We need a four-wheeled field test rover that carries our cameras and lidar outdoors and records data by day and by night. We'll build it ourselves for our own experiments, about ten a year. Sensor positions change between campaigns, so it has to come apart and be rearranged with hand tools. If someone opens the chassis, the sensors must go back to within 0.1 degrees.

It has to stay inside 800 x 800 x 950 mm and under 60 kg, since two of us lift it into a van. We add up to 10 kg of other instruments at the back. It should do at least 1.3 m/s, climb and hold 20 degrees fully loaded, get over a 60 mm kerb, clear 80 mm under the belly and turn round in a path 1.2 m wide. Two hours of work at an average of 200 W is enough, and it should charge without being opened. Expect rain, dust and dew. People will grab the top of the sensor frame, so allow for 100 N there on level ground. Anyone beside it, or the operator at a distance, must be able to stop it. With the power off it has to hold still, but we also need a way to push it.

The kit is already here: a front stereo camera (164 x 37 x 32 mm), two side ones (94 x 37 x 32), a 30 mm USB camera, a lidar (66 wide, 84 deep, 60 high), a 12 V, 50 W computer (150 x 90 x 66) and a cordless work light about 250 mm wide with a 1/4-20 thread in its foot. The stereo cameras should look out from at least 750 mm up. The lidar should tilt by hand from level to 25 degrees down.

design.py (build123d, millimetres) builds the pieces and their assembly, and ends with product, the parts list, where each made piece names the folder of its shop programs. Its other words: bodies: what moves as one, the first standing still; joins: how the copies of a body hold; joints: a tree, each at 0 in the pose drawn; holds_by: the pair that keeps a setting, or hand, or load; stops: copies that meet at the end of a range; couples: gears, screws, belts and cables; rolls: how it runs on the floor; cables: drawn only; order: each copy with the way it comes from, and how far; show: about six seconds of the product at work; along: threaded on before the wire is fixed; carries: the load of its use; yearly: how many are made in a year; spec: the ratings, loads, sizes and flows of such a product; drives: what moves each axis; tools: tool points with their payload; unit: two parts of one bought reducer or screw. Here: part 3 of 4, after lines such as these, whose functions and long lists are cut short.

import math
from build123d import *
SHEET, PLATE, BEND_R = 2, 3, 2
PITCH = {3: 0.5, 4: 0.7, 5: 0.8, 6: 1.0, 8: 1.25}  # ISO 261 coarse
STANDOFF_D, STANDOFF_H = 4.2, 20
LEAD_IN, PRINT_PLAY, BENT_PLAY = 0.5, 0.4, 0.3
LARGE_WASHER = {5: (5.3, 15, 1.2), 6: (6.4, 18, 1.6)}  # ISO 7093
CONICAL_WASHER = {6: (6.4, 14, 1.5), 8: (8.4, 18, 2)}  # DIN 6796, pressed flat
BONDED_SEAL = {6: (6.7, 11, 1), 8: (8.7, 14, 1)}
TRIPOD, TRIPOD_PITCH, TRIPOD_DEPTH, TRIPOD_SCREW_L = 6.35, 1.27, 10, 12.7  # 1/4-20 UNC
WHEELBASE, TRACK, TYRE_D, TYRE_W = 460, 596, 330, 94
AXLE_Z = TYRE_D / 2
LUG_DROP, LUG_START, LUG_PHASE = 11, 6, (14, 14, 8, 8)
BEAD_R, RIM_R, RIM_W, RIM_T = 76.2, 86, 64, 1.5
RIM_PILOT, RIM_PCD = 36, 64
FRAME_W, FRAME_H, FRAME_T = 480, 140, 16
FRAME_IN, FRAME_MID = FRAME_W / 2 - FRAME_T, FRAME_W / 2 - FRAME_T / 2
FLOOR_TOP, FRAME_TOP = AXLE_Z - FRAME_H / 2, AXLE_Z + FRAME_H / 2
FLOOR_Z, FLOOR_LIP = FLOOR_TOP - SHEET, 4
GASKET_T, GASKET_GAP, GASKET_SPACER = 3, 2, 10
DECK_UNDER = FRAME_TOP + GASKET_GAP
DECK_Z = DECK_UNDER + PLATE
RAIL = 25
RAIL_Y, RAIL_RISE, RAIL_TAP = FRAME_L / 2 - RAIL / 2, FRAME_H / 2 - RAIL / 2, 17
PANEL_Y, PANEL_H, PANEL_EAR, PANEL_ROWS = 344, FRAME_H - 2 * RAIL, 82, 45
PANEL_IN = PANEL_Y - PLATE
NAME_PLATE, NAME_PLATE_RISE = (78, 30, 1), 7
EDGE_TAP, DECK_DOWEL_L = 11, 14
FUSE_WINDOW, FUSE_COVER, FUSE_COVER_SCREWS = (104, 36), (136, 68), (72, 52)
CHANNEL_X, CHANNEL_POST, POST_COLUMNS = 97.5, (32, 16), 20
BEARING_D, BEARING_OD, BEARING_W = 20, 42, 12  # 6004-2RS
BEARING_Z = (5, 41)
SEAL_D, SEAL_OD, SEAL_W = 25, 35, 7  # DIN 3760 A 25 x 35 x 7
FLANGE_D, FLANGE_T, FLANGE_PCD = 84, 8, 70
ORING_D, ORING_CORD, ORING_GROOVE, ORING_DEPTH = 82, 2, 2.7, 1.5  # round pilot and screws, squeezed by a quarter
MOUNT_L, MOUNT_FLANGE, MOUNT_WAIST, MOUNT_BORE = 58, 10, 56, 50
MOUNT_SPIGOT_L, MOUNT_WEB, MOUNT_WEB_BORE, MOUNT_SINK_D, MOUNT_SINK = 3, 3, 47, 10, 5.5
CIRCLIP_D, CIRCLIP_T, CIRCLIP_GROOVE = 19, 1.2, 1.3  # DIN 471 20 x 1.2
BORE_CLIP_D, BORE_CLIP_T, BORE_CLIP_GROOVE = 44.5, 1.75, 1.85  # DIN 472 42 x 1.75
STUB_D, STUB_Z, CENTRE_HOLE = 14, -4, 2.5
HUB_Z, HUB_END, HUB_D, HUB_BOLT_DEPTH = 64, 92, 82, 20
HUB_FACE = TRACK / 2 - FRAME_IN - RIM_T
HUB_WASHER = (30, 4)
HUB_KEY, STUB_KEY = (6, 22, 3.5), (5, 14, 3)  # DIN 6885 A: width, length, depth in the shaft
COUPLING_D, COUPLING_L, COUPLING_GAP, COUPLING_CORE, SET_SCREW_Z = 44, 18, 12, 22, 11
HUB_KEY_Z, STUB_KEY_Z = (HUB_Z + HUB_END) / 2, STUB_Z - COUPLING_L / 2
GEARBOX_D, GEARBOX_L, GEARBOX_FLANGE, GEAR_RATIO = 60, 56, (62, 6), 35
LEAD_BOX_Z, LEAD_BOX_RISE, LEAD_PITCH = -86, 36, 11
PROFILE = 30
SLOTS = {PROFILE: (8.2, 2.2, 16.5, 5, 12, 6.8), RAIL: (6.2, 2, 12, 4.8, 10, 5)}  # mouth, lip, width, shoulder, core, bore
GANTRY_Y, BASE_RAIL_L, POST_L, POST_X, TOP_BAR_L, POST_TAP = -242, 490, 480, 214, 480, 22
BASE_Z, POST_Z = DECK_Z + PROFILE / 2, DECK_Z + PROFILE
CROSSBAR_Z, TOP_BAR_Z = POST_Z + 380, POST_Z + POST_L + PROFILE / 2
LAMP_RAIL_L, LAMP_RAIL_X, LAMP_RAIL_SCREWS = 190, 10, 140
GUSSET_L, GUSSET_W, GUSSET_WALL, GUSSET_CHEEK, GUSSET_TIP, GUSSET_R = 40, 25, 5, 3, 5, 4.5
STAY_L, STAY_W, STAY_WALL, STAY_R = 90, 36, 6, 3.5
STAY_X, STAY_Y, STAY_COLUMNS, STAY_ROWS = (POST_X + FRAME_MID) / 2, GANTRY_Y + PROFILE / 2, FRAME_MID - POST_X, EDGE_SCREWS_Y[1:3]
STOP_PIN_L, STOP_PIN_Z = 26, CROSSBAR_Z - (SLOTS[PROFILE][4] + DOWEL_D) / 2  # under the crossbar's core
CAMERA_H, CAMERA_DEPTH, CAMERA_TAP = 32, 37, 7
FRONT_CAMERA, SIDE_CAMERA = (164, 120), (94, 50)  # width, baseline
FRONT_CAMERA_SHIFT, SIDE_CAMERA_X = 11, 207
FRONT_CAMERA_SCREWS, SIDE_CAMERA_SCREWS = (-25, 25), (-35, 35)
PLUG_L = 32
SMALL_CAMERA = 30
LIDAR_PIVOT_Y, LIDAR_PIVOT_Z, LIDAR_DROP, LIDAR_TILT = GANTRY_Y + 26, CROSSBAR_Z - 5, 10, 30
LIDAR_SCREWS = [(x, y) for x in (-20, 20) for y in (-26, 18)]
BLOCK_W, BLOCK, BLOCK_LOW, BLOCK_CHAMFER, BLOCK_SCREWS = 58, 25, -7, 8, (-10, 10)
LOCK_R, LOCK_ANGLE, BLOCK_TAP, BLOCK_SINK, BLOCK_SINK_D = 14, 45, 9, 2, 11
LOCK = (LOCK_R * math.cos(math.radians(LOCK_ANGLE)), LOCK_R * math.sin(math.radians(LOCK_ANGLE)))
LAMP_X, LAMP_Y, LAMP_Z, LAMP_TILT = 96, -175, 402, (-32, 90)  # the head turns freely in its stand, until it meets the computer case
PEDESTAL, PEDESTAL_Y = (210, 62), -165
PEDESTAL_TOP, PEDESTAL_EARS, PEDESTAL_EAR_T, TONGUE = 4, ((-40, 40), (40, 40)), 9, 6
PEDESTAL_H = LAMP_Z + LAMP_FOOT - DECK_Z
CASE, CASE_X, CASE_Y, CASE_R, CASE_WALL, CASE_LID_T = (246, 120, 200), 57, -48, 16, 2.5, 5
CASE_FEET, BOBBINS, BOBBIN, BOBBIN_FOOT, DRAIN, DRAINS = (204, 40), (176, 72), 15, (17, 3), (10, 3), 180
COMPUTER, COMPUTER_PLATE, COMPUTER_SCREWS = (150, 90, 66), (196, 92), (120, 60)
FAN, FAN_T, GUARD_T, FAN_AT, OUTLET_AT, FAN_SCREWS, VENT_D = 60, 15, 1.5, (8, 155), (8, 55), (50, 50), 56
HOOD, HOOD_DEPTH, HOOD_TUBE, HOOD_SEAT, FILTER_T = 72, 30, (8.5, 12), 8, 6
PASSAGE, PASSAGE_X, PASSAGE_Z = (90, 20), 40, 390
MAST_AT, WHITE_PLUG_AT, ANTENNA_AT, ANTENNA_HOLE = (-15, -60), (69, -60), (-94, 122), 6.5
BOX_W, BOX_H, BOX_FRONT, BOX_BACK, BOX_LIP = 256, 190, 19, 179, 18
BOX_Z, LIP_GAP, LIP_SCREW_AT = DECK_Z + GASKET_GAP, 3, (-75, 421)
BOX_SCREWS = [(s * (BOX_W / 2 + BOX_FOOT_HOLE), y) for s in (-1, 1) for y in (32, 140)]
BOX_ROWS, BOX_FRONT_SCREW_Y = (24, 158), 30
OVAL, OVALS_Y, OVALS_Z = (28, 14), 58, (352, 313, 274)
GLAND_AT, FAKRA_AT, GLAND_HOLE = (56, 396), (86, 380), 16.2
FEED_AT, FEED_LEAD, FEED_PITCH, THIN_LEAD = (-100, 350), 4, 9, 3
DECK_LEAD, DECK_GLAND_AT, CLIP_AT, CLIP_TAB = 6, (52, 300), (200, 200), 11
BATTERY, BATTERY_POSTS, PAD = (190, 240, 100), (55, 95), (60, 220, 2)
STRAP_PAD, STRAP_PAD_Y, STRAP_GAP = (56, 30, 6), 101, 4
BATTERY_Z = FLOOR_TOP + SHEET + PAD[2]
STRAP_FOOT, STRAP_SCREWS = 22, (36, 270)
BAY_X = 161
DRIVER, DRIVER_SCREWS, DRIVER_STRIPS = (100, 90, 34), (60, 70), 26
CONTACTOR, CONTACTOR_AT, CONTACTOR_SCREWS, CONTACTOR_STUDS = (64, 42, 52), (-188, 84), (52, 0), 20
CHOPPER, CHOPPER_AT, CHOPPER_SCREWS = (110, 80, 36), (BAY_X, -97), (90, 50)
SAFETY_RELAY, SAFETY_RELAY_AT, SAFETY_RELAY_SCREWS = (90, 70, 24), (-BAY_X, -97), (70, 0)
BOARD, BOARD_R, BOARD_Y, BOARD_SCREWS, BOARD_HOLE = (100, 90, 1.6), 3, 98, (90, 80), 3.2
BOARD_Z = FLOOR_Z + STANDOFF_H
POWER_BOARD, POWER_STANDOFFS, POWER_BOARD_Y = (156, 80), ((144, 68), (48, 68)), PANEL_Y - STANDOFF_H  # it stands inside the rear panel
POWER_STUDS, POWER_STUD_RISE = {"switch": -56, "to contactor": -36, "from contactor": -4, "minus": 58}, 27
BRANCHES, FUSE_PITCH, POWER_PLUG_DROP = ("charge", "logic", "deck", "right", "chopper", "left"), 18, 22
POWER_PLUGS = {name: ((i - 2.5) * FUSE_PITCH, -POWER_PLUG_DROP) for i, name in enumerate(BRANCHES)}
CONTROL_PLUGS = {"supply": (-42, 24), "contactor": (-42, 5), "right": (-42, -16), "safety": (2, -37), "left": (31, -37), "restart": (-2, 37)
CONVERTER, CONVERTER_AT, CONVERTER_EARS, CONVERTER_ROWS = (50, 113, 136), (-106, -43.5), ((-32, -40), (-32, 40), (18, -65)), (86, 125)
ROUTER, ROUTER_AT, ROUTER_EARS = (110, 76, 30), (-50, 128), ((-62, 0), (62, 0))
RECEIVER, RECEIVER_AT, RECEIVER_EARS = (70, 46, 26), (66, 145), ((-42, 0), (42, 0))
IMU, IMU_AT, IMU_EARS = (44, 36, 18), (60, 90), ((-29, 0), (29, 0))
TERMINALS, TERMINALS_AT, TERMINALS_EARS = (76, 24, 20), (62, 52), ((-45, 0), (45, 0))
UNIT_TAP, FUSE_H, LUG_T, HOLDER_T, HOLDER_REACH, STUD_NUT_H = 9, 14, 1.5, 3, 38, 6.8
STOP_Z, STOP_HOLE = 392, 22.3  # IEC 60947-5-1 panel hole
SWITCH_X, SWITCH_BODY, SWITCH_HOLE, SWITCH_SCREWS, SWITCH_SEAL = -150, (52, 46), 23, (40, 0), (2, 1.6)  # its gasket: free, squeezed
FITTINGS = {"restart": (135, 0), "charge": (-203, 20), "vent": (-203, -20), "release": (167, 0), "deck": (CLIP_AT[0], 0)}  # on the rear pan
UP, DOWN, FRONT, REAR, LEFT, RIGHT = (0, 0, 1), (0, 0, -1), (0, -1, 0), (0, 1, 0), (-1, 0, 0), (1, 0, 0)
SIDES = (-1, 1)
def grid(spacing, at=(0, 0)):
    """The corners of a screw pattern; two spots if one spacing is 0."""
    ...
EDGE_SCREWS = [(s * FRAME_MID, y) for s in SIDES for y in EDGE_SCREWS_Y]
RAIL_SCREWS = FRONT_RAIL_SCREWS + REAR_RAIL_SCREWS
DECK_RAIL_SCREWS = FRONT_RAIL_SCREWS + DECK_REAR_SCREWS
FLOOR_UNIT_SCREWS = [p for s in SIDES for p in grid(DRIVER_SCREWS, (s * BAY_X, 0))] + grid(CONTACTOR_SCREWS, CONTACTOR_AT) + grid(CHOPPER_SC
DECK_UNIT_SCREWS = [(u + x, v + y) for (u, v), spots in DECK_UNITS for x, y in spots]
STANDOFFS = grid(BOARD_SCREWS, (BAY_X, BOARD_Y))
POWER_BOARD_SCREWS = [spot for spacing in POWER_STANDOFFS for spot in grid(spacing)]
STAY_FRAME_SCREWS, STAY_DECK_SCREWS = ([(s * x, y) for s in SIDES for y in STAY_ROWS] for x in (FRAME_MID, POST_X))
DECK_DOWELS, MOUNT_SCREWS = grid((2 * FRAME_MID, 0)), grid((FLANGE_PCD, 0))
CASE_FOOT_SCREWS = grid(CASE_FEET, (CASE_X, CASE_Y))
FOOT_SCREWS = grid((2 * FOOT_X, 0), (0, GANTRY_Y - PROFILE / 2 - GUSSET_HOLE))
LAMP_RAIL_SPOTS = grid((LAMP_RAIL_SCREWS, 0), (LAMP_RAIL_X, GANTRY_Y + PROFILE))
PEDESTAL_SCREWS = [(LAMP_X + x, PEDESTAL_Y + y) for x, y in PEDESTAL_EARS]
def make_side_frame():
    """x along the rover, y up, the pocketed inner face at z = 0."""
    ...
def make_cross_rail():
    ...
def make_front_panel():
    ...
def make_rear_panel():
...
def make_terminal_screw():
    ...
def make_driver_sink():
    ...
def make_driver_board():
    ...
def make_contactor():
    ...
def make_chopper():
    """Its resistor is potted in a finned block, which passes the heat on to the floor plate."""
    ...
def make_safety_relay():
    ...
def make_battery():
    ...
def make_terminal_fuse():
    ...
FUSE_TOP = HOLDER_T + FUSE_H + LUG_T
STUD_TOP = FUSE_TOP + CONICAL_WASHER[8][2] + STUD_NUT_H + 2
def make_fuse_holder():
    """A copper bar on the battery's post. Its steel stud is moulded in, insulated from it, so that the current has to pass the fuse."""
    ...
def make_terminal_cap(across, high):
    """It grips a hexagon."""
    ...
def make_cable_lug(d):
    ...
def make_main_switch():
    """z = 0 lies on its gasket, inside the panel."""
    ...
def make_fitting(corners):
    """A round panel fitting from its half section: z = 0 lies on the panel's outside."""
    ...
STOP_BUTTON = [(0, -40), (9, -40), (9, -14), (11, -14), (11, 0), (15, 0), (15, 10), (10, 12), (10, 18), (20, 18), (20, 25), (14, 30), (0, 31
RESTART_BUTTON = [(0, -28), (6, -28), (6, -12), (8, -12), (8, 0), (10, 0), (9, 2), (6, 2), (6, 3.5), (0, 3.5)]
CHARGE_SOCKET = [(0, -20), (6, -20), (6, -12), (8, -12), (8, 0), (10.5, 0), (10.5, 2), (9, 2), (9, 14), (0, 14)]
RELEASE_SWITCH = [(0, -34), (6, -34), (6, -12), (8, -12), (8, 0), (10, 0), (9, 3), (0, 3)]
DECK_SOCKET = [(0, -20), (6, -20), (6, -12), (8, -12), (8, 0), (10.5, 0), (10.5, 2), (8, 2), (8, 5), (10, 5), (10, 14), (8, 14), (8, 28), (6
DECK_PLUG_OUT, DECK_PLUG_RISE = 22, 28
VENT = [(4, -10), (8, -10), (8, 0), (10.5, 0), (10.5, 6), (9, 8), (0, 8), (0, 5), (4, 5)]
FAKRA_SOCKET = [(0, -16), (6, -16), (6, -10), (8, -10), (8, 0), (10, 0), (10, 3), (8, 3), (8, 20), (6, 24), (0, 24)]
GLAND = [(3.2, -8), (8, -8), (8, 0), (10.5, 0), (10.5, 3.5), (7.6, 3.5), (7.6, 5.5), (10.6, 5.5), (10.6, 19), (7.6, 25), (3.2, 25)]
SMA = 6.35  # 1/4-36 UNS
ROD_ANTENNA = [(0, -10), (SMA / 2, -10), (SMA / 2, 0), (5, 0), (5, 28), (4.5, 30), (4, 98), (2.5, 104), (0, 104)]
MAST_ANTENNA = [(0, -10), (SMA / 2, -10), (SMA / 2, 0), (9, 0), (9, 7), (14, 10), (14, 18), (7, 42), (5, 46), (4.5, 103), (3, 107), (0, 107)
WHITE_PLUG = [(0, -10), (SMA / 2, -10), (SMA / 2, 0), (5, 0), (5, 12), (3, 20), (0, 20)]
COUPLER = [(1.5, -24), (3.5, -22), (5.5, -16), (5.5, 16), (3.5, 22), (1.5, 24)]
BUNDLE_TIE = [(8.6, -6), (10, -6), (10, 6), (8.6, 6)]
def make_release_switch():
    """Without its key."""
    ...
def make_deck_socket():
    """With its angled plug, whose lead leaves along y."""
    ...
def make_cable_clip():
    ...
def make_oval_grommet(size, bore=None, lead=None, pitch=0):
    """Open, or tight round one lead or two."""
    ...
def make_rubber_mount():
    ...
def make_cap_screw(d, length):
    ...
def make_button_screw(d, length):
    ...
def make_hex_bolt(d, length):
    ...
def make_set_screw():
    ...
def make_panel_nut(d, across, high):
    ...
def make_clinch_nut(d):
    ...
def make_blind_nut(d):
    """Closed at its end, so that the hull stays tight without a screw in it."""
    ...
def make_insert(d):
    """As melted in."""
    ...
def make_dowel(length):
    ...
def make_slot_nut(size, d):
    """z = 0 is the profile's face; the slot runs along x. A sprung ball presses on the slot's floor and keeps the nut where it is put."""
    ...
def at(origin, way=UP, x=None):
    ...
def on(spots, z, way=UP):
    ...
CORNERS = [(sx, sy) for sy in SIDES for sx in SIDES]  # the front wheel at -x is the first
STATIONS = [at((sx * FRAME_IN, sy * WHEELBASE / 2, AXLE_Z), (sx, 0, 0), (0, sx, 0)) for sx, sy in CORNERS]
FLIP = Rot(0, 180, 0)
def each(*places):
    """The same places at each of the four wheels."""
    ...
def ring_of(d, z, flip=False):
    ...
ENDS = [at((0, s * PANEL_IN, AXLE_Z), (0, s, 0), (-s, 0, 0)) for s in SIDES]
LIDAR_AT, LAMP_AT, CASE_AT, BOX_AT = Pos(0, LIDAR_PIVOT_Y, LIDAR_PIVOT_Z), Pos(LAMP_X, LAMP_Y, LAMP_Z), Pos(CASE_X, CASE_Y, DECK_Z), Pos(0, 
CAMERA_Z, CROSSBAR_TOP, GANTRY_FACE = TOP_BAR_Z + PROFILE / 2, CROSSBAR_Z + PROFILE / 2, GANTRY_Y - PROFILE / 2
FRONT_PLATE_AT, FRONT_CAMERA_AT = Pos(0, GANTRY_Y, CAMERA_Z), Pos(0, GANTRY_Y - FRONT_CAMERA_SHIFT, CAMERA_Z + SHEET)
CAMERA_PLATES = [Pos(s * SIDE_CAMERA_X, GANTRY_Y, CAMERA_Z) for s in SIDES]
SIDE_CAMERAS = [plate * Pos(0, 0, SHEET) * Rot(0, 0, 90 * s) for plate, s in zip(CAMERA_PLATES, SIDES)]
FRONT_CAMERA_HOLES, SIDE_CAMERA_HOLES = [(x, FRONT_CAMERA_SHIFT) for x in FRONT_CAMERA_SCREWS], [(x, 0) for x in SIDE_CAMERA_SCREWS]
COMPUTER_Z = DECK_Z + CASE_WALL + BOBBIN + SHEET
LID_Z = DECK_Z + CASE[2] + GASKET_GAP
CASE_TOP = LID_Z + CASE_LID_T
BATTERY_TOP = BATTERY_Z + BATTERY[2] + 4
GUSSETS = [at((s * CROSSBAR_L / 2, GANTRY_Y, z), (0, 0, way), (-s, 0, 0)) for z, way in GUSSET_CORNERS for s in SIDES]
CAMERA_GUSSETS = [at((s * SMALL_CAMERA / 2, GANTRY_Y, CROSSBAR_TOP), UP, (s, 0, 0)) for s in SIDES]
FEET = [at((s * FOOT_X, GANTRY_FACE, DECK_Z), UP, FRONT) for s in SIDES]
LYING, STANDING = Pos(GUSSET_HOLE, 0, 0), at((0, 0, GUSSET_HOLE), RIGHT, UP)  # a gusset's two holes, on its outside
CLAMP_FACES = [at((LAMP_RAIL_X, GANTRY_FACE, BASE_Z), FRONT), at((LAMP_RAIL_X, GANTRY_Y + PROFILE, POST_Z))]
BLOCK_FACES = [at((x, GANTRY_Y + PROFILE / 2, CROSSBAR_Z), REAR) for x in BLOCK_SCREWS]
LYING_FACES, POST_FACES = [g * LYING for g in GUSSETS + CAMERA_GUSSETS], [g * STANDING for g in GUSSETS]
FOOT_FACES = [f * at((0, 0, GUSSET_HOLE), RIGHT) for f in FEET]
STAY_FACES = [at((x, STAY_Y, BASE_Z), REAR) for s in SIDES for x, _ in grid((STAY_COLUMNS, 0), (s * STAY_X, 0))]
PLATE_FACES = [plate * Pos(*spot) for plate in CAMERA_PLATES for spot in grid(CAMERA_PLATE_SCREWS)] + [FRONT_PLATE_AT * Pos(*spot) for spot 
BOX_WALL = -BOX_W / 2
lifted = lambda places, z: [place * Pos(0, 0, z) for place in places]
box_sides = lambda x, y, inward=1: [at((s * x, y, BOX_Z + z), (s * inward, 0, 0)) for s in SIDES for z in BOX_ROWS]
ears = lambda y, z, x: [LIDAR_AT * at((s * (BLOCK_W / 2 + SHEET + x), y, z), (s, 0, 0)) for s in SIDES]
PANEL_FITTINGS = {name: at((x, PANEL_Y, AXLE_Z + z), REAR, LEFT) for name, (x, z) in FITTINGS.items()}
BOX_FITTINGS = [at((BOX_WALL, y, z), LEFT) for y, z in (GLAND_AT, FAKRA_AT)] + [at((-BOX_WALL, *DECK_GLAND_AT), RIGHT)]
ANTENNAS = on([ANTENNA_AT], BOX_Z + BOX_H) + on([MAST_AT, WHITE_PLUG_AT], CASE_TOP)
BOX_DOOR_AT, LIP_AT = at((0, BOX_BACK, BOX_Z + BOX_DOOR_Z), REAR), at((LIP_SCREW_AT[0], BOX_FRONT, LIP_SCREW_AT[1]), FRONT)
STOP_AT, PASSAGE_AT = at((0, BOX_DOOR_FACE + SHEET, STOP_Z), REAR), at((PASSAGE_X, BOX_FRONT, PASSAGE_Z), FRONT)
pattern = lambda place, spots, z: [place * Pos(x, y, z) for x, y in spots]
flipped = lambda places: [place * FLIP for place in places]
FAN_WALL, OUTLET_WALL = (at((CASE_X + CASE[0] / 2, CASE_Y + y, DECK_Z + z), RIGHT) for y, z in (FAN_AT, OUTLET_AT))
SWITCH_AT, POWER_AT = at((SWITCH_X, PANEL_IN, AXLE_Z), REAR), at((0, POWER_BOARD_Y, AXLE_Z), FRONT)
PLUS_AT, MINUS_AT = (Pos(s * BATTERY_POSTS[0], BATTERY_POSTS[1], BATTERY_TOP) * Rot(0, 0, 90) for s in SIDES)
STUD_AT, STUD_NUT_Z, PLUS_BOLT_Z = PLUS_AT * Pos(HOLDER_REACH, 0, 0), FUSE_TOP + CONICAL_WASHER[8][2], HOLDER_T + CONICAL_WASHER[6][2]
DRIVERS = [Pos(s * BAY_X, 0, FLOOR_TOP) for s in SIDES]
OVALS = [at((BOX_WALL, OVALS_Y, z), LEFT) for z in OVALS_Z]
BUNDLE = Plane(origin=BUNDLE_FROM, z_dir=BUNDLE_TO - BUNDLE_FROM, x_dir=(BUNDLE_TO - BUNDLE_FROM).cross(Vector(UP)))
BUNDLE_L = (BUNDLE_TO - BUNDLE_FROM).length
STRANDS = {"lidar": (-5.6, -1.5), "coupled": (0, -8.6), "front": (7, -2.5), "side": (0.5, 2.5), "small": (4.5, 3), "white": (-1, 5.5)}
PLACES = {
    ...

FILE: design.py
    "Gasket spacer": on(EDGE_SCREWS + DECK_RAIL_SCREWS, FRAME_TOP),
    "Floor rail screw": on(RAIL_SCREWS, FLOOR_Z, DOWN),
    "Rail nut": on(RAIL_SCREWS, FLOOR_TOP, DOWN) + on(DECK_RAIL_SCREWS, FRAME_TOP),
    "Strap screw": on(grid(STRAP_SCREWS), FLOOR_TOP + 2 * SHEET),
    "Floor nut": on(grid(STRAP_SCREWS), FLOOR_Z, DOWN),
    "Standoff": on(STANDOFFS, FLOOR_Z) + pattern(POWER_AT, POWER_BOARD_SCREWS, -STANDOFF_H),
    "Board screw": on(STANDOFFS, BOARD_Z + BOARD[2]) + pattern(POWER_AT, POWER_BOARD_SCREWS, BOARD[2]),
    "Cover nut": flipped(pattern(ENDS[1], grid(FUSE_COVER_SCREWS), 0)),
    "Cover spacer": pattern(ENDS[1], grid(FUSE_COVER_SCREWS), PLATE),
    "Cover screw": pattern(ENDS[1], grid(FUSE_COVER_SCREWS), 2 * PLATE + GASKET_GAP),
    "Terminal washer": [PLUS_AT * Pos(0, 0, HOLDER_T), MINUS_AT * Pos(0, 0, LUG_T)],
    "Floor unit screw": on(FLOOR_UNIT_SCREWS, FLOOR_Z, DOWN),
    "Deck unit screw": on(DECK_UNIT_SCREWS, DECK_Z + SHEET),
    "Switch screw": [SWITCH_AT * Pos(x, y, PLATE) for x, y in grid(SWITCH_SCREWS)],
    "Bonded seal": each(*ring_of(FLANGE_PCD, FLANGE_TOP)) + on(LAMP_RAIL_SPOTS, DECK_UNDER, DOWN),
    "Housing screw": each(*ring_of(FLANGE_PCD, FLANGE_TOP + BONDED_SEAL[6][2])),
    "Motor mount screw": each(*[Pos(x, y, FRAME_T - MOUNT_SINK) for x, y in MOUNT_SCREWS]),
    "Gearbox screw": each(*ring_of(FLANGE_PCD, -MOUNT_L - GEARBOX_FLANGE[1], True)),
    "Set screw": each(*[at((0, STUB_D / 2 - STUB_KEY[2] + STUB_KEY[0] + 10, z), REAR) for z in (STUB_Z - SET_SCREW_Z, MOTOR_HUB_Z + SET_SCREW_Z)]),
    "Hub bolt": each(HUB_END + HUB_WASHER[1]),
    "Wheel bolt": each(*ring_of(RIM_PCD, HUB_FACE + 2 * RIM_T)),
    "Post seal": on(grid((2 * POST_X, 0), (0, GANTRY_Y)), DECK_UNDER, DOWN),
    "Post screw": on(grid((2 * POST_X, 0), (0, GANTRY_Y)), DECK_UNDER - BONDED_SEAL[8][2], DOWN),
    "Stop pin": [at((s * (POST_X + SLOTS[PROFILE][4] / 2), GANTRY_Y, STOP_PIN_Z), (-s, 0, 0)) for s in SIDES],
    "Stay screw": lifted(STAY_FACES, STAY_WALL),
    "Stay deck screw": on(STAY_DECK_SCREWS, DECK_Z + STAY_WALL),
    "Stay frame screw": on(STAY_FRAME_SCREWS, DECK_Z + STAY_WALL),
    "Gusset screw": lifted(LYING_FACES + POST_FACES + FOOT_FACES + [f * LYING for f in FEET], GUSSET_WALL),
    "Slot nut": LYING_FACES + POST_FACES + FOOT_FACES + CLAMP_FACES + BLOCK_FACES + on(LAMP_RAIL_SPOTS, DECK_Z, DOWN) + STAY_FACES + PLATE_FACES,
    "Foot nut": on(FOOT_SCREWS, DECK_UNDER, DOWN),
    "Clamp screw": lifted(CLAMP_FACES, SHEET) + on(LAMP_RAIL_SPOTS, DECK_UNDER - BONDED_SEAL[6][2], DOWN),
    "Block screw": lifted(BLOCK_FACES, BLOCK - BLOCK_SINK),
    "Pivot washer": ears(0, 0, 0),
    "Pivot screw": ears(0, 0, 1),
    "Lock washer": ears(*LOCK, 0),
    "Lock screw": ears(*LOCK, 0.8),
    "Lidar screw": [LIDAR_AT * Pos(x, y, -LIDAR_DROP) for x, y in LIDAR_SCREWS],
    "Camera screw": on([(x, GANTRY_Y) for x in FRONT_CAMERA_SCREWS], CAMERA_Z, DOWN),
    "Plate screw": lifted(PLATE_FACES, SHEET),
    "Side camera screw": flipped([plate * Pos(0, y, 0) for plate in CAMERA_PLATES for y in SIDE_CAMERA_SCREWS]),
    "Tripod screw": on([(LAMP_X, LAMP_Y)], DECK_Z + PEDESTAL_H - PEDESTAL_TOP - LARGE_WASHER[6][2], DOWN) + lifted([g * STANDING for g in CAMERA_GUSSETS], GUSSET_WALL),
    "Tripod washer": on([(LAMP_X, LAMP_Y)], DECK_Z + PEDESTAL_H - PEDESTAL_TOP, DOWN),
    "Pedestal washer": on(PEDESTAL_SCREWS, DECK_Z + PEDESTAL_EAR_T),
    "Pedestal screw": on(PEDESTAL_SCREWS, DECK_Z + PEDESTAL_EAR_T + LARGE_WASHER[5][2]),
    "Small deck nut": on(grid(BOBBINS, (CASE_X, CASE_Y)) + DECK_UNIT_SCREWS, DECK_UNDER, DOWN),
    "Rubber mount": on(grid(BOBBINS, (CASE_X, CASE_Y)), DECK_Z + CASE_WALL),
    "Mount screw": on(grid(BOBBINS, (CASE_X, CASE_Y)), COMPUTER_Z),
    "Computer screw": on(grid(COMPUTER_SCREWS, (CASE_X, CASE_Y)), COMPUTER_Z - SHEET, DOWN),
    "Case washer": on(CASE_FOOT_SCREWS, DECK_Z + CASE_WALL),
    "Case screw": on(CASE_FOOT_SCREWS, DECK_Z + CASE_WALL + LARGE_WASHER[5][2]),
    "Fan screw": pattern(FAN_WALL, grid(FAN_SCREWS), HOOD_SEAT),
    "Fan nut": flipped(pattern(FAN_WALL, grid(FAN_SCREWS), -CASE_WALL - FAN_T - GUARD_T)),
    "Hood screw": pattern(OUTLET_WALL, grid(FAN_SCREWS), HOOD_SEAT),
    "Hood nut": flipped(pattern(OUTLET_WALL, grid(FAN_SCREWS), -CASE_WALL)),
    "Case insert": pattern(CASE_AT, LID_SCREWS, CASE[2]),
    "Lid screw": pattern(CASE_AT, LID_SCREWS, CASE_TOP - DECK_Z),
    "Deck nut": on(BOX_SCREWS + PEDESTAL_SCREWS + CASE_FOOT_SCREWS + STAY_DECK_SCREWS, DECK_UNDER, DOWN),
    "Box spacer": on(BOX_SCREWS, DECK_Z),
    "Box foot screw": on(BOX_SCREWS, BOX_Z + SHEET),
    "Box nut": box_sides(BOX_W / 2 - 2 * SHEET - BENT_PLAY, BOX_FRONT_SCREW_Y, -1) + [LIP_AT * Pos(0, 0, -SHEET) * FLIP],
    "Box screw": box_sides(BOX_W / 2, BOX_FRONT_SCREW_Y),
    "Lip screw": [LIP_AT * Pos(0, 0, LIP_GAP + SHEET)],
    "Back nut": flipped(pattern(BOX_DOOR_AT, BOX_BACK_SCREWS, -SHEET)),
    "Back spacer": pattern(BOX_DOOR_AT, BOX_BACK_SCREWS, 0),
    "Back screw": pattern(BOX_DOOR_AT, BOX_BACK_SCREWS, GASKET_GAP + SHEET),
    "Panel nut": flipped(lifted(PANEL_FITTINGS.values(), -PLATE) + lifted(BOX_FITTINGS, -SHEET)),
    "Antenna nut": [p * Pos(0, 0, -t) * FLIP for p, t in zip(ANTENNAS, (SHEET, PLATE, PLATE))],
}


def copies(part, places):
    return [place * part for place in places]


def placed(part, name):
    return copies(part, PLACES[name])


if __name__ == "__main__":
    WHEEL_Z = TRACK / 2 - FRAME_IN
    TYRES = [Pos(sx * TRACK / 2, sy * WHEELBASE / 2, AXLE_Z) * at((0, 0, 0), RIGHT) * Rot(0, 0, 180 - LUG_START - phase) for (sx, sy), phase in zip(CORNERS, LUG_PHASE)]
    gasket_spacer = make_ring(5.3, GASKET_SPACER, GASKET_GAP)
    assembly = Compound(children=[
        *copies(make_side_frame(), [at((s * FRAME_IN, 0, AXLE_Z), (-s, 0, 0), (0, -s, 0)) for s in SIDES]),  # Side frame
        *copies(make_cross_rail(), [Pos(0, y, AXLE_Z + z) for z, y in grid((2 * RAIL_RISE, 2 * RAIL_Y))]),  # Cross rail
        ENDS[0] * make_front_panel(),  # Front panel-1
        ENDS[1] * make_rear_panel(),  # Rear panel-1

        ENDS[0] * Pos(0, NAME_PLATE_RISE, PLATE) * make_name_plate(),  # Name plate-1
        *copies(make_channel_post(), [end * Pos(s * CHANNEL_X, 0, -CHANNEL_POST[1]) * FLIP for end in ENDS for s in SIDES]),  # Channel post
        Pos(0, 0, FLOOR_TOP) * make_centre_channel(),  # Centre channel-1
        Pos(0, 0, FLOOR_Z) * make_floor_plate(),  # Floor plate-1
        Pos(0, 0, FRAME_TOP) * make_deck_gasket(),  # Deck gasket-1
        Pos(0, 0, DECK_UNDER) * make_deck_plate(),  # Deck plate-1
        *placed(make_button_screw(6, 30), "Rail end screw"),  # Rail end screw
        *placed(make_button_screw(5, 12), "Panel screw"),  # Panel screw
        *placed(make_button_screw(5, 10), "Floor edge screw"),  # Floor edge screw
        *placed(make_button_screw(5, 12), "Deck screw"),  # Deck screw
        *placed(gasket_spacer, "Gasket spacer"),  # Gasket spacer
        *placed(make_dowel(DECK_DOWEL_L), "Deck dowel"),  # Deck dowel
        *placed(make_blind_nut(6), "Payload nut"),  # Payload nut
        *placed(make_button_screw(5, 8), "Floor rail screw"),  # Floor rail screw
        Pos(0, 0, DECK_Z) * make_edge_strip(),  # Edge strip-1
        *placed(make_slot_nut(RAIL, 5), "Rail nut"),  # Rail nut
        *copies(make_bearing_housing(), STATIONS),  # Bearing housing
        *copies(make_o_ring(), each(FRAME_T + ORING_DEPTH / 2)),  # Housing O-ring
        *copies(make_lip_seal(), each(SEAL_END - SEAL_W)),  # Lip seal
        *copies(make_bearing_ring(27, BEARING_OD), each(*BEARING_Z)),  # Bearing outer ring
        *copies(make_bearing_ring(BEARING_D, 27), each(*BEARING_Z)),  # Bearing inner ring
        *copies(make_housing_ring(), each(BEARING_Z[1] - BORE_CLIP_T)),  # Housing ring
        *copies(make_inner_spacer(), each(BEARING_Z[0] + BEARING_W)),  # Inner spacer
        *copies(make_axle(), STATIONS),  # Axle
        *copies(make_retaining_ring(), each(BEARING_Z[0] - CIRCLIP_T)),  # Retaining ring
        *copies(make_motor_mount(), STATIONS),  # Motor mount
        *placed(make_cap_screw(5, 20), "Motor mount screw"),  # Motor mount screw
        *placed(make_ring(*BONDED_SEAL[6]), "Bonded seal"),  # Bonded seal
        *placed(make_cap_screw(6, 35), "Housing screw"),  # Housing screw
        *copies(make_key(STUB_KEY, STUB_D), each(STUB_KEY_Z)),  # Coupling key
        *copies(make_coupling_hub(), each(Pos(0, 0, STUB_Z) * FLIP, MOTOR_HUB_Z)),  # Coupling hub
        *placed(make_set_screw(), "Set screw"),  # Set screw
        *copies(make_spider(), each(MOTOR_HUB_Z + COUPLING_L + 0.5)),  # Spider
        *copies(make_gearbox_case(), each(-MOUNT_L)),  # Gearbox case
        *copies(make_gearbox_carrier(), each(-MOUNT_L)),  # Gearbox carrier
        *copies(make_sun_pinion(), each(-MOUNT_L)),  # Sun pinion
        *copies(make_motor_stator(), each(-MOUNT_L)),  # Motor stator
        *copies(make_motor_rotor(), each(-MOUNT_L)),  # Motor rotor
        *copies(make_brake_body(), each(-MOUNT_L)),  # Brake body
        *copies(make_brake_disc(), each(-MOUNT_L)),  # Brake disc
        *copies(make_encoder(), each(-MOUNT_L)),  # Encoder
        *copies(make_encoder_magnet(), each(-MOUNT_L)),  # Encoder magnet
        *placed(make_cap_screw(5, 16), "Gearbox screw"),  # Gearbox screw
        *copies(make_key(HUB_KEY, BEARING_D), each(HUB_KEY_Z)),  # Hub key
        *copies(make_hub(), STATIONS),  # Hub
        *copies(make_hub_washer(), each(HUB_END)),  # Hub washer
        *placed(make_hex_bolt(8, 20), "Hub bolt"),  # Hub bolt
        *copies(make_rim(), each(WHEEL_Z)),  # Rim
        *copies(make_tyre(), TYRES),  # Tyre
        *copies(make_inner_tube(), each(WHEEL_Z)),  # Inner tube
        *placed(make_hex_bolt(8, 12), "Wheel bolt"),  # Wheel bolt
        Pos(0, 0, BATTERY_Z) * make_battery(),  # Battery-1
        Pos(0, 0, BATTERY_Z - PAD[2]) * make_battery_pad(),  # Battery pad-1
        *copies(make_strap_pad(), [Pos(0, s * STRAP_PAD_Y, BATTERY_Z + BATTERY[2] + STRAP_GAP - STRAP_PAD[2]) for s in SIDES]),  # Strap pad
        Pos(0, 0, FLOOR_TOP + SHEET) * make_battery_strap(),  # Battery strap-1
        *placed(make_button_screw(5, 8), "Strap screw"),  # Strap screw
        *placed(make_clinch_nut(5), "Floor nut"),  # Floor nut
        PLUS_AT * make_fuse_holder(),  # Fuse holder-1
        STUD_AT * Pos(0, 0, HOLDER_T) * make_terminal_fuse(),  # Main fuse-1
        STUD_AT * Pos(0, 0, HOLDER_T + FUSE_H) * make_cable_lug(8),  # Plus lug-1
        MINUS_AT * make_cable_lug(6),  # Minus lug-1
        STUD_AT * Pos(0, 0, FUSE_TOP) * make_ring(*CONICAL_WASHER[8]),  # Stud washer-1
        STUD_AT * Pos(0, 0, STUD_NUT_Z) * make_panel_nut(8, 13, STUD_NUT_H),  # Stud nut-1
        STUD_AT * Pos(0, 0, STUD_NUT_Z) * make_terminal_cap(13, STUD_TOP - STUD_NUT_Z),  # Stud cap-1
        *placed(make_ring(*CONICAL_WASHER[6]), "Terminal washer"),  # Terminal washer
        PLUS_AT * Pos(0, 0, PLUS_BOLT_Z) * make_hex_bolt(6, 16),  # Plus bolt-1
        PLUS_AT * Pos(0, 0, PLUS_BOLT_Z) * make_terminal_cap(10, 4),  # Bolt cap-1
        MINUS_AT * Pos(0, 0, LUG_T + CONICAL_WASHER[6][2]) * make_hex_bolt(6, 12),  # Minus bolt-1
        *copies(make_driver_sink(), DRIVERS),  # Driver heat sink
        *copies(make_driver_board(), DRIVERS),  # Driver board
        Pos(*CONTACTOR_AT, FLOOR_TOP) * make_contactor(),  # Contactor-1
        Pos(*CHOPPER_AT, FLOOR_TOP) * make_chopper(),  # Brake chopper-1
        Pos(*SAFETY_RELAY_AT, FLOOR_TOP) * make_safety_relay(),  # Safety relay-1
        *placed(make_button_screw(4, 10), "Floor unit screw"),  # Floor unit screw
        POWER_AT * make_power_board(),  # Power board-1
        Pos(BAY_X, BOARD_Y, BOARD_Z) * make_control_board(),  # Control board-1
        *placed(make_ring(3, STANDOFF_D, STANDOFF_H), "Standoff"),  # Standoff
        *placed(make_button_screw(3, 8), "Board screw"),  # Board screw
        ENDS[1] * Pos(0, 0, PLATE + GASKET_GAP) * make_fuse_cover(),  # Fuse cover-1
        ENDS[1] * Pos(0, 0, PLATE + GASKET_GAP - GASKET_T) * make_fuse_gasket(),  # Fuse gasket-1
        *placed(make_blind_nut(5), "Cover nut"),  # Cover nut
        *placed(gasket_spacer, "Cover spacer"),  # Cover spacer
        *placed(make_button_screw(5, 12), "Cover screw"),  # Cover screw
        SWITCH_AT * make_switch_gasket(),  # Switch gasket-1
        SWITCH_AT * Pos(0, 0, -SWITCH_SEAL[1]) * make_main_switch(),  # Main switch-1
        *placed(make_button_screw(4, 10), "Switch screw"),  # Switch screw
        PANEL_FITTINGS["restart"] * make_fitting(RESTART_BUTTON),  # Restart button-1
        PANEL_FITTINGS["charge"] * make_fitting(CHARGE_SOCKET),  # Charge socket-1
        PANEL_FITTINGS["vent"] * make_fitting(VENT),  # Vent-1
        PANEL_FITTINGS["release"] * make_release_switch(),  # Brake release switch-1
        PANEL_FITTINGS["deck"] * make_deck_socket(),  # Deck socket-1
        *placed(make_panel_nut(16, 19, 4), "Panel nut"),  # Panel nut
        STOP_AT * make_fitting(STOP_BUTTON),  # Stop button-1
        STOP_AT * Pos(0, 0, -SHEET) * FLIP * make_panel_nut(22, 26, 5),  # Stop button nut-1
        Pos(*CLIP_AT, DECK_Z) * make_cable_clip(),  # Cable clip-1
        Pos(0, GANTRY_Y, BASE_Z) * make_base_rail(),  # Base rail-1
        Pos(LAMP_RAIL_X, GANTRY_Y + PROFILE, BASE_Z) * make_lamp_rail(),  # Lamp rail-1
        Pos(LAMP_RAIL_X, GANTRY_FACE, POST_Z) * make_rail_clamp(),  # Rail clamp-1
        *copies(make_post(), [Pos(s * POST_X, GANTRY_Y, POST_Z + POST_L / 2) * Rot(0, -90, 0) for s in SIDES]),  # Post
        Pos(0, GANTRY_Y, CROSSBAR_Z) * make_crossbar(),  # Crossbar-1
        Pos(0, GANTRY_Y, TOP_BAR_Z) * make_top_bar(),  # Top bar-1
        *copies(make_gusset(), GUSSETS + CAMERA_GUSSETS),  # Gusset
        *copies(make_foot_bracket(), FEET),  # Foot bracket
        *placed(make_ring(*BONDED_SEAL[8]), "Post seal"),  # Post seal
        *placed(make_cap_screw(8, 50), "Post screw"),  # Post screw
        *placed(make_dowel(STOP_PIN_L), "Stop pin"),  # Stop pin
        *copies(make_gantry_stay(), [Pos(s * STAY_X, STAY_Y, DECK_Z) for s in SIDES]),  # Gantry stay
        *placed(make_button_screw(6, 12), "Stay screw"),  # Stay screw
        *placed(make_button_screw(5, 12), "Stay deck screw"),  # Stay deck screw
        *placed(make_button_screw(5, 20), "Stay frame screw"),  # Stay frame screw
        *placed(make_button_screw(6, 12), "Gusset screw"),  # Gusset screw
        *placed(make_slot_nut(PROFILE, 6), "Slot nut"),  # Slot nut
        *placed(make_clinch_nut(6), "Foot nut"),  # Foot nut
        *placed(make_button_screw(6, 10), "Clamp screw"),  # Clamp screw
        FRONT_CAMERA_AT * make_stereo_camera(FRONT_CAMERA, FRONT_CAMERA_HOLES),  # Front camera-1
        FRONT_CAMERA_AT * at((0, CAMERA_DEPTH / 2, CAMERA_H / 2), REAR, LEFT) * make_camera_plug(),  # Front camera plug-1
        *copies(make_stereo_camera(SIDE_CAMERA, SIDE_CAMERA_HOLES), SIDE_CAMERAS),  # Side camera
        *copies(make_camera_plug(), [c * at((0, CAMERA_DEPTH / 2, CAMERA_H / 2), REAR, LEFT) for c in SIDE_CAMERAS]),  # Side camera plug
        FRONT_PLATE_AT * make_front_camera_plate(),  # Front camera plate-1
        *placed(make_cap_screw(4, 8), "Camera screw"),  # Camera screw
        *copies(make_camera_plate(), CAMERA_PLATES),  # Camera plate
        *placed(make_button_screw(6, 10), "Plate screw"),  # Plate screw
        *placed(make_cap_screw(4, 8), "Side camera screw"),  # Side camera screw
        Pos(0, GANTRY_Y, CROSSBAR_TOP + SMALL_CAMERA / 2) * make_small_camera(),  # Small camera-1
        LIDAR_AT * make_lidar_block(),  # Lidar block-1
        *placed(make_button_screw(6, 30), "Block screw"),  # Block screw
        LIDAR_AT * make_left_lidar_ear(),  # Left lidar ear-1
        LIDAR_AT * make_right_lidar_ear(),  # Right lidar ear-1
        LIDAR_AT * make_lidar(),  # Lidar-1
        LIDAR_AT * make_lidar_window(),  # Lidar window-1
        *placed(make_button_screw(3, 8), "Lidar screw"),  # Lidar screw
        *placed(make_ring(5.3, 10, 1), "Pivot washer"),  # Pivot washer
        *placed(make_cap_screw(5, 10), "Pivot screw"),  # Pivot screw
        *placed(make_ring(4.3, 9, 0.8), "Lock washer"),  # Lock washer
        *placed(make_cap_screw(4, 10), "Lock screw"),  # Lock screw
        Pos(LAMP_X, PEDESTAL_Y, DECK_Z) * make_lamp_pedestal(),  # Lamp pedestal-1
        *placed(make_ring(*LARGE_WASHER[6]), "Tripod washer"),  # Tripod washer
        *placed(make_ring(*LARGE_WASHER[5]), "Pedestal washer"),  # Pedestal washer
        *placed(make_button_screw(5, 16), "Pedestal screw"),  # Pedestal screw
        *placed(make_cap_screw(TRIPOD, TRIPOD_SCREW_L), "Tripod screw"),  # Tripod screw
        LAMP_AT * make_lamp_stand(),  # Lamp stand-1
        LAMP_AT * make_lamp_head(),  # Lamp head-1
        LAMP_AT * make_lamp_lens(),  # Lamp lens-1
        LAMP_AT * make_lamp_reflector(),  # Lamp reflector-1
        LAMP_AT * make_lamp_emitter(),  # Lamp LED-1
        LAMP_AT * make_lamp_heat_sink(),  # Lamp heat sink-1
        LAMP_AT * make_lamp_driver(),  # Lamp driver-1
        LAMP_AT * make_lamp_button(),  # Lamp button-1
        LAMP_AT * make_lamp_battery(),  # Lamp battery-1
        CASE_AT * make_computer_case(),  # Computer case-1
        *placed(make_ring(*LARGE_WASHER[5]), "Case washer"),  # Case washer
        *placed(make_button_screw(5, 10), "Case screw"),  # Case screw
        CASE_AT * Pos(0, 0, CASE[2]) * make_lid_gasket(),  # Lid gasket-1
        Pos(CASE_X, CASE_Y, LID_Z) * make_case_lid(),  # Case lid-1
        *placed(make_insert(4), "Case insert"),  # Case insert
        *placed(make_button_screw(4, 12), "Lid screw"),  # Lid screw
        *placed(make_clinch_nut(4), "Small deck nut"),  # Small deck nut
        *placed(make_rubber_mount(), "Rubber mount"),  # Rubber mount
        Pos(CASE_X, CASE_Y, COMPUTER_Z - SHEET) * make_computer_plate(),  # Computer plate-1
        Pos(CASE_X, CASE_Y, COMPUTER_Z) * make_computer(),  # Computer-1
        *placed(make_button_screw(4, 8), "Mount screw"),  # Mount screw
        *placed(make_button_screw(4, 10), "Computer screw"),  # Computer screw
        FAN_WALL * Pos(0, 0, -CASE_WALL) * make_fan(),  # Fan-1
        FAN_WALL * Pos(0, 0, -CASE_WALL - FAN_T) * make_fan_guard(),  # Fan guard-1
        *copies(make_vent_hood(), [FAN_WALL, OUTLET_WALL]),  # Vent hood
        *copies(make_filter_mat(), [FAN_WALL, OUTLET_WALL]),  # Filter mat
        *placed(make_button_screw(4, 35), "Fan screw"),  # Fan screw
        *placed(make_panel_nut(4, 7, 5), "Fan nut"),  # Fan nut
        *placed(make_button_screw(4, 20), "Hood screw"),  # Hood screw
        *placed(make_panel_nut(4, 7, 5), "Hood nut"),  # Hood nut
        BOX_AT * make_box_shell(),  # Box shell-1
        BOX_AT * make_box_front(),  # Box front-1
        at((0, BOX_BACK, BOX_Z), FRONT) * make_box_frame(),  # Box frame-1
        BOX_AT * make_box_back(),  # Box back-1
        BOX_DOOR_AT * make_back_gasket(),  # Back gasket-1
        *placed(make_clinch_nut(5), "Back nut"),  # Back nut
        *placed(gasket_spacer, "Back spacer"),  # Back spacer
        *placed(make_button_screw(5, 10), "Back screw"),  # Back screw
        *placed(make_clinch_nut(4), "Box nut"),  # Box nut
        *placed(make_button_screw(4, 8), "Box screw"),  # Box screw
        LIP_AT * make_ring(4.3, 8, LIP_GAP),  # Lip spacer-1
        *placed(make_button_screw(4, 10), "Lip screw"),  # Lip screw
        *placed(make_clinch_nut(5), "Deck nut"),  # Deck nut
        Pos(0, BOX_MIDDLE, DECK_Z) * make_box_gasket(),  # Box gasket-1
        *placed(gasket_spacer, "Box spacer"),  # Box spacer
        *placed(make_button_screw(5, 10), "Box foot screw"),  # Box foot screw
        *copies(make_oval_grommet(OVAL, lead=THIN_LEAD), OVALS[::2]),  # Oval grommet
        *copies(make_oval_grommet(OVAL, lead=FEED_LEAD, pitch=FEED_PITCH), [at((FEED_AT[0], BOX_FRONT, FEED_AT[1]), FRONT), OVALS[1]]),  # Feed grommet
        PASSAGE_AT * make_oval_grommet(PASSAGE, [size - 6 for size in PASSAGE]),  # Passage grommet-1
        PASSAGE_AT * make_passage_collar(),  # Passage collar-1
        *copies(make_fitting(GLAND), BOX_FITTINGS[::2]),  # Cable gland
        BOX_FITTINGS[1] * make_fitting(FAKRA_SOCKET),  # Camera socket-1
        ANTENNAS[0] * make_fitting(ROD_ANTENNA),  # Rod antenna-1
        ANTENNAS[1] * make_fitting(MAST_ANTENNA),  # Mast antenna-1
        ANTENNAS[2] * make_fitting(WHITE_PLUG),  # Lid plug-1
        *placed(make_panel_nut(SMA, 9, 2), "Antenna nut"),  # Antenna nut
        Pos(*CONVERTER_AT, DECK_Z) * make_converter(),  # Converter-1
        *copies(make_terminal_screw(), [at((CONVERTER_AT[0] + 12 * (i - 1.5), CONVERTER_AT[1] - CONVERTER[1] / 2 - 1, DECK_Z + CONVERTER_ROWS[1]), FRONT) for i in range(4)]),  # Converter terminal
        Pos(*ROUTER_AT, DECK_Z) * make_unit(ROUTER, ROUTER_EARS, ROUTER_PORTS),  # Router-1
        Pos(*RECEIVER_AT, DECK_Z) * make_unit(RECEIVER, RECEIVER_EARS, RECEIVER_PORTS),  # Stop receiver-1
        Pos(*TERMINALS_AT, DECK_Z) * make_unit(TERMINALS, TERMINALS_EARS, TERMINAL_PORTS),  # Terminal block-1
        Pos(*IMU_AT, DECK_Z) * make_unit(IMU, IMU_EARS, [(0, 0)]),  # Inertial unit-1
        *placed(make_button_screw(4, 8), "Deck unit screw"),  # Deck unit screw
        *copies(make_fitting(COUPLER), [BUNDLE.location * Pos(*STRANDS["coupled"], z) for z in (38, 190)]),  # Lead coupler
        *copies(make_fitting(BUNDLE_TIE), [BUNDLE.location * Pos(0, -1.5, z) for z in (4, 138)]),  # Bundle tie
    ])


# ---------------------------------------------------------------- the product


def made(folder, material, finish, **more):
    return {"folder": folder, "material": material, "finish": finish, **more}


def bought(name, finish="zinc steel", material="steel", grams=None, threads=None, **more):
    return {"bought": name, "finish": finish, "material": material, **({"grams": grams} if grams else {}), **({"threads": threads} if threads else {}), **more}


def thread(male, d, start, end, pitch=None):
    return {"male": male, "d": d, "pitch": pitch or PITCH[d], "from": list(start), "to": list(end)}


def base_threads(spots, depth=UNIT_TAP, d=4, z=0):
    return [thread(False, d, (x, y, z), (x, y, z + depth)) for x, y in spots]


def neck(d, length, pitch):
    return [thread(True, d, (0, 0, 0), (0, 0, -length), pitch)]


def named(piece, *numbers):
    return [f"{piece}-{n}" for n in numbers or range(1, len(PLACES[piece]) + 1)]


def span(piece, first, last):
    return named(piece, *range(first, last + 1))


def put(names, way, travel=40, **more):
    return {"put": [names] if isinstance(names, str) else names, "from": list(way), "travel": travel, **more}


def driven(piece, *numbers, travel=20, side=None, reach=60):
    """Steps that bring fasteners in along their own axes, those of one direction together; side: the way from which they get there."""
    steps = {}
    for name in named(piece, *numbers):
        way = Plane(PLACES[piece][int(name.rpartition("-")[2]) - 1]).z_dir
        steps.setdefault(tuple(round(v) for v in way), []).append(name)
    if side:
        return [{"put": names, "path": [[travel * v for v in way], [reach * v for v in side]]} for way, names in steps.items()]
    return [put(names, way, travel) for way, names in steps.items()]


def group(name, first, *steps):
    return {"group": name, "steps": [{"put": [first] if isinstance(first, str) else first}, *steps]}


def of_wheel(n, count=1):
    """Numbers of the copies at wheel n, for a piece with so many at each wheel."""
    return range(count * (n - 1) + 1, count * n + 1)


def lead(d, finish, *corners, start="frame"):
    """A cable along straight runs, bent round each corner at over three diameters."""
    points = [Vector(c) for c in corners]
    ways = [(b - a).normalized() for a, b in zip(points, points[1:])]
    through = [(points[0], ways[0])]
    for corner, u, v in zip(points[1:], ways, ways[1:]):
        reach = 3.4 * d * math.tan(math.radians(u.get_angle(v)) / 2)
        through += [(corner - u * reach, u), (corner + v * reach, v)]
    through.append((points[-1], ways[-1]))
    return {"d": d, "finish": finish, "through": [[start if i == 0 else "frame", [round(k, 2) for k in p], [round(k, 3) for k in w]] for i, (p, w) in enumerate(through)]}


def over(a, b, z, *between):
    """Corners of a cable that rises from a, runs level at z, and drops to b."""
    return [a, (*a[:2], z), *[(*p, z) for p in between], (*b[:2], z), b]


def strand(name, before=10, after=0):
    return [BUNDLE.from_local_coords((*STRANDS[name], z)) for z in (-before, BUNDLE_L + after)]


def onward(a, y, b, z, *between):
    """Corners of a cable that runs forward from a on the rear panel to y, and then over to b."""
    return [a, *over((a[0], y, a[2]), b, z, *between)]


PLUG_TOP, POWER_FACE = BOARD_Z + BOARD[2] + 1, POWER_BOARD_Y - BOARD[2]
power = lambda name: (POWER_PLUGS[name][0], POWER_FACE - 1, AXLE_Z + POWER_PLUGS[name][1])
stud = lambda name: (POWER_STUDS[name], POWER_FACE - 7, AXLE_Z + POWER_STUD_RISE)
control = lambda name: (CONTROL_PLUGS[name][0] + BAY_X, CONTROL_PLUGS[name][1] + BOARD_Y, PLUG_TOP)
fitting = lambda name, section, rise=0: (FITTINGS[name][0], PANEL_Y + section[0][1], AXLE_Z + FITTINGS[name][1] + rise)
driver = lambda s, strip_side, y, shift=0: (s * (BAY_X + strip_side * DRIVER_STRIPS + shift), y, FLOOR_TOP + UNIT_TAP + 17)
contactor = lambda x, y, z: (CONTACTOR_AT[0] + x, CONTACTOR_AT[1] + y, FLOOR_TOP + CONTACTOR[2] + z)
socket = lambda place, size, port=(0, 0), base=DECK_Z: (place[0] + port[0], place[1] + port[1], base + size[2] + 4)
computer = lambda i: socket((CASE_X, CASE_Y), COMPUTER, COMPUTER_PORTS[i], COMPUTER_Z)
router = lambda i: socket(ROUTER_AT, ROUTER, ROUTER_PORTS[i])
receiver = lambda i: socket(RECEIVER_AT, RECEIVER, RECEIVER_PORTS[i])
terminal = lambda i: socket(TERMINALS_AT, TERMINALS, TERMINAL_PORTS[i])
into_case = lambda i, y: [(computer(i)[0], y, PASSAGE_Z), (*computer(i)[:2], PASSAGE_Z), computer(i)]
BLACK, RED, BLUE, GREY, WHITE, YELLOW = "black rubber", "red plastic", "blue plastic", "grey plastic", "white plastic", "yellow plastic"
MOTOR_PLUG_X, MOTOR_PLUG_Z = FRAME_IN - MOUNT_L + LEAD_BOX_Z, AXLE_Z + LEAD_BOX_RISE
CROSS_Z, BAY_Z, FEED_Z, LOW_Z = 210, 213, 219, AXLE_Z - POWER_PLUG_DROP  # levels in the hull: across the battery, over the motors, of the drive feeds, along the rear panel
REAR_Y, LOW_Y = 290, 282  # where leads from the rear panel turn
LENS_Z, PLUS_LUG_Z, MINUS_LUG_Z = CAMERA_Z + SHEET + CAMERA_H / 2, BATTERY_TOP + HOLDER_T + FUSE_H + 4, BATTERY_TOP + 4
SWITCH_STUDS = [(SWITCH_X + s * 14, PANEL_IN - SWITCH_SEAL[1] - 40, AXLE_Z + 4.5) for s in SIDES]
SIDE_PLUG_X, SIDE_LENS_Z = SIDE_CAMERA_X - CAMERA_DEPTH / 2 - PLUG_L, LENS_Z
FAN_MID, FAN_FOOT = CASE_X + CASE[0] / 2 - CASE_WALL - FAN_T / 2, DECK_Z + FAN_AT[1] - FAN / 2

CONVERTER_FRONT, CONVERTER_BACK = (CONVERTER_AT[1] + s * CONVERTER[1] / 2 for s in SIDES)
CLIP_Z = DECK_Z + SHEET + DECK_LEAD / 2


def motor_leads(sx, sy):
    """Phases to the driver's inner strip, sensors and brake to its outer one."""
    start = lambda i: (sx * MOTOR_PLUG_X, sy * (WHEELBASE / 2 + i * LEAD_PITCH), MOTOR_PLUG_Z)
    runs = ((7, BLACK, -1, 135, 110, driver(sx, -1, sy * 28)), (4, GREY, 0, 143, 52, driver(sx, 1, sy * 18, -4)), (3.5, BLUE, 1, 149, 58, driver(sx, 1, sy * 32, -4)))
    return [lead(d, finish, start(i), (sx * x, *start(i)[1:]), (sx * x, sy * y, MOTOR_PLUG_Z), (*end[:2], MOTOR_PLUG_Z), end) for d, finish, i, x, y, end in runs]


def from_stud(name):
    """From a terminal of the power board forward and up, to pass over the rear motors."""
    x, _, z = stud(name)
    return [stud(name), (x, REAR_Y, z), (x, 262, BAY_Z)]


def contactor_lead(name, side, y):
    end = contactor(side * CONTACTOR_STUDS / 2, 0, 8)
    return lead(6, RED, *from_stud(name), (stud(name)[0], y, BAY_Z), (end[0], y, BAY_Z), (*end[:2], BAY_Z), end)


def converter_feed(i, finish):
    """Out of the box's side, along the deck and up to the converter's front."""
    y, x, pole, z = OVALS_Y + (i - 0.5) * FEED_PITCH, -145 - 5 * i, CONVERTER_AT[0] + 12 * (i - 1.5), DECK_Z + CONVERTER_ROWS[0]
    loop = CONVERTER_FRONT - 20 - 6 * i
    return lead(FEED_LEAD, finish, *over(terminal(i), (x, y, 251), OVALS_Z[1], (0, y)), (x, -100 - 4 * i, 251), (-134, loop, 280), (-132, loop, z), (pole, CONVERTER_FRONT - 1, z))


def camera_lead(name, x, loop, rise, *start):
    """From a camera's plug down behind the crossbar, through the bundle and round a loop to the socket on the box."""
    y, z = FAKRA_AT[0], FAKRA_AT[1] + rise
    return lead(3, BLACK, *start, (x, -188, LENS_Z), (x + 6, -150, 640), (x, -152, 570), *strand(name), (loop, GLAND_AT[0], z + 4), (loop, y, z), (BOX_WALL - 24, y, z))


# Supply rails
#   25.6 V battery bus, 50 A: battery, terminal fuse, main switch, screw terminals of the power board (6 mm2). The charge socket feeds it through a 10 A fuse.
#   25.6 V drive bus, 2 x 30 A peak: battery bus, contactor, a 30 A fuse for each two-channel driver and for the brake chopper (4 mm2).
#   25.6 V deck feed, 10 A fuse: deck socket, terminal block, stop receiver and converter.
#   12 V, 10 A, from the converter: computer (which feeds fan, cameras and inertial unit) and router (which feeds the lidar).
#   25.6 V logic feed, 3 A fuse: control board, with 5 V and 3.3 V regulators; it feeds safety relay, contactor coil, precharge and the four brakes (1.2 A).
# Each motor has three leads to the driver on its side: phases (15 A peak), Hall sensors with encoder, and brake, which is passed through to the control board.
# Stop button and radio stop each open both channels of the safety relay. That takes the supply from the contactor's coil, the drivers' enable and the brakes,
# which close by their springs. It resets only by the restart button, and only if the contactor's mirror contact shows that it has opened.
# The controller then charges the drive bus through 10 ohms, and pulls the contactor in when the bus is within 2 V of the battery.
# The key switch on the rear panel cuts the safety relay off and frees the brakes, so that the rover can be pushed. The controller ends driving with
# a tenth of the charge left, which frees them for an hour; with a dead battery, 24 V on the charge socket does it.
# CAN joins control board, drivers and computer. The lamp has its own battery.
# The rod antenna is the stop receiver's. The mast antenna gives GNSS to the computer, and Wi-Fi through the lid's plug and the white lead to the router.
# All that the deck needs passes one plug outside the hull. The leads to the case's lid and the box's back have slack to open them by 140.
# A lead of several cores is drawn as one strand, and the mating plugs, the lugs on studs and the ties inside the hull are left out
CABLES = [
    *[cable for corner in CORNERS for cable in motor_leads(*corner)],
    lead(6, RED, (-BATTERY_POSTS[0], BATTERY_POSTS[1] + HOLDER_REACH + 24, PLUS_LUG_Z), *[(*p, PLUS_LUG_Z) for p in ((-BATTERY_POSTS[0], 166), (-62, 195), (-62, 232), (SWITCH_STUDS[0][0], 232), SWITCH_STUDS[0][:2])], SWITCH_STUDS[0]),  # round the payload nuts
    lead(6, RED, stud("switch"), *[(*p, stud("switch")[2]) for p in ((stud("switch")[0], REAR_Y), SWITCH_STUDS[1][:2])], SWITCH_STUDS[1]),
    lead(6, BLACK, *from_stud("minus"), (stud("minus")[0], 165, BAY_Z), (BATTERY_POSTS[0], 135, MINUS_LUG_Z), (BATTERY_POSTS[0], BATTERY_POSTS[1] + 24, MINUS_LUG_Z)),
    contactor_lead("to contactor", -1, 218), contactor_lead("from contactor", 1, 206),
    *[lead(7, RED, *onward(power(name), 278, driver(s, -1, 0), FEED_Z, (power(name)[0], 30), (s * 100, 30))) for name, s in (("right", -1), ("left", 1))],
    lead(7, RED, *onward(power("chopper"), 278, socket(CHOPPER_AT, CHOPPER, base=FLOOR_TOP), FEED_Z, (power("chopper")[0], CHOPPER_AT[1]))),
    lead(4, RED, power("logic"), (power("logic")[0], LOW_Y - 6, LOW_Z), *over((control("supply")[0], LOW_Y - 6, LOW_Z), control("supply"), BAY_Z)),
    lead(4, RED, power("charge"), *[(x, LOW_Y, LOW_Z) for x in (power("charge")[0], FITTINGS["charge"][0])], (FITTINGS["charge"][0], LOW_Y, fitting("charge", CHARGE_SOCKET)[2]), fitting("charge", CHARGE_SOCKET)),
    lead(4, RED, power("deck"), *[(x, LOW_Y, LOW_Z) for x in (power("deck")[0], CLIP_AT[0])], (CLIP_AT[0], 308, AXLE_Z - 3), fitting("deck", DECK_SOCKET, -3)),
    *[lead(d, finish, *onward(fitting(name, section, rise), REAR_Y, control(name), BAY_Z, (control(name)[0], 230)))
      for name, section, rise, d, finish in (("restart", RESTART_BUTTON, 0, 3, GREY), ("release", RELEASE_SWITCH, 0, 4, BLUE), ("deck", DECK_SOCKET, 3, 4, YELLOW))],
    lead(4, GREY, *over(control("contactor"), contactor(0, -14, 4), CROSS_Z, (80, 70))),
    lead(5, YELLOW, *over(control("safety"), socket(SAFETY_RELAY_AT, SAFETY_RELAY, base=FLOOR_TOP), CROSS_Z, (80, 40), (-100, -70))),
    lead(5, GREY, *over(control("left"), driver(1, 1, 0, 5), 165)),
    lead(5, GREY, *over(control("right"), driver(-1, 1, 0, 5), CROSS_Z, (85, 56), (-110, 56))),
    lead(DECK_LEAD, BLACK, *[(CLIP_AT[0], PANEL_Y + DECK_PLUG_OUT, z) for z in (AXLE_Z + DECK_PLUG_RISE, CLIP_Z)], (CLIP_AT[0], 110, CLIP_Z), (CLIP_AT[0], *DECK_GLAND_AT), (terminal(5)[0], *DECK_GLAND_AT), terminal(5)),
    converter_feed(0, BLUE), converter_feed(1, RED),
    lead(4, YELLOW, terminal(2), *[(*p, 335) for p in (terminal(2)[:2], (104, 112), (0, 112))], (0, 112, STOP_Z), (0, BOX_DOOR_FACE + SHEET + STOP_BUTTON[0][1], STOP_Z)),
    lead(THIN_LEAD, GREY, terminal(3), *into_case(5, TERMINALS_AT[1])),
    lead(5, YELLOW, *over(terminal(4), receiver(1), 296)),
    lead(3, BLACK, (*ANTENNA_AT, BOX_Z + BOX_H - 10), (*ANTENNA_AT, 365), (-60, 155, 350), (*receiver(0)[:2], 320), receiver(0)),
    lead(FEED_LEAD, RED, *[(FEED_AT[0] + FEED_PITCH / 2, y, FEED_AT[1]) for y in (CONVERTER_BACK, 42)], (computer(1)[0], 42, FEED_AT[1]), *into_case(1, 42)),
    lead(FEED_LEAD, RED, *[(FEED_AT[0] - FEED_PITCH / 2, y, FEED_AT[1]) for y in (CONVERTER_BACK, 42)], (FEED_AT[0] - FEED_PITCH / 2, 42, 295), (*router(0)[:2], 295), router(0)),
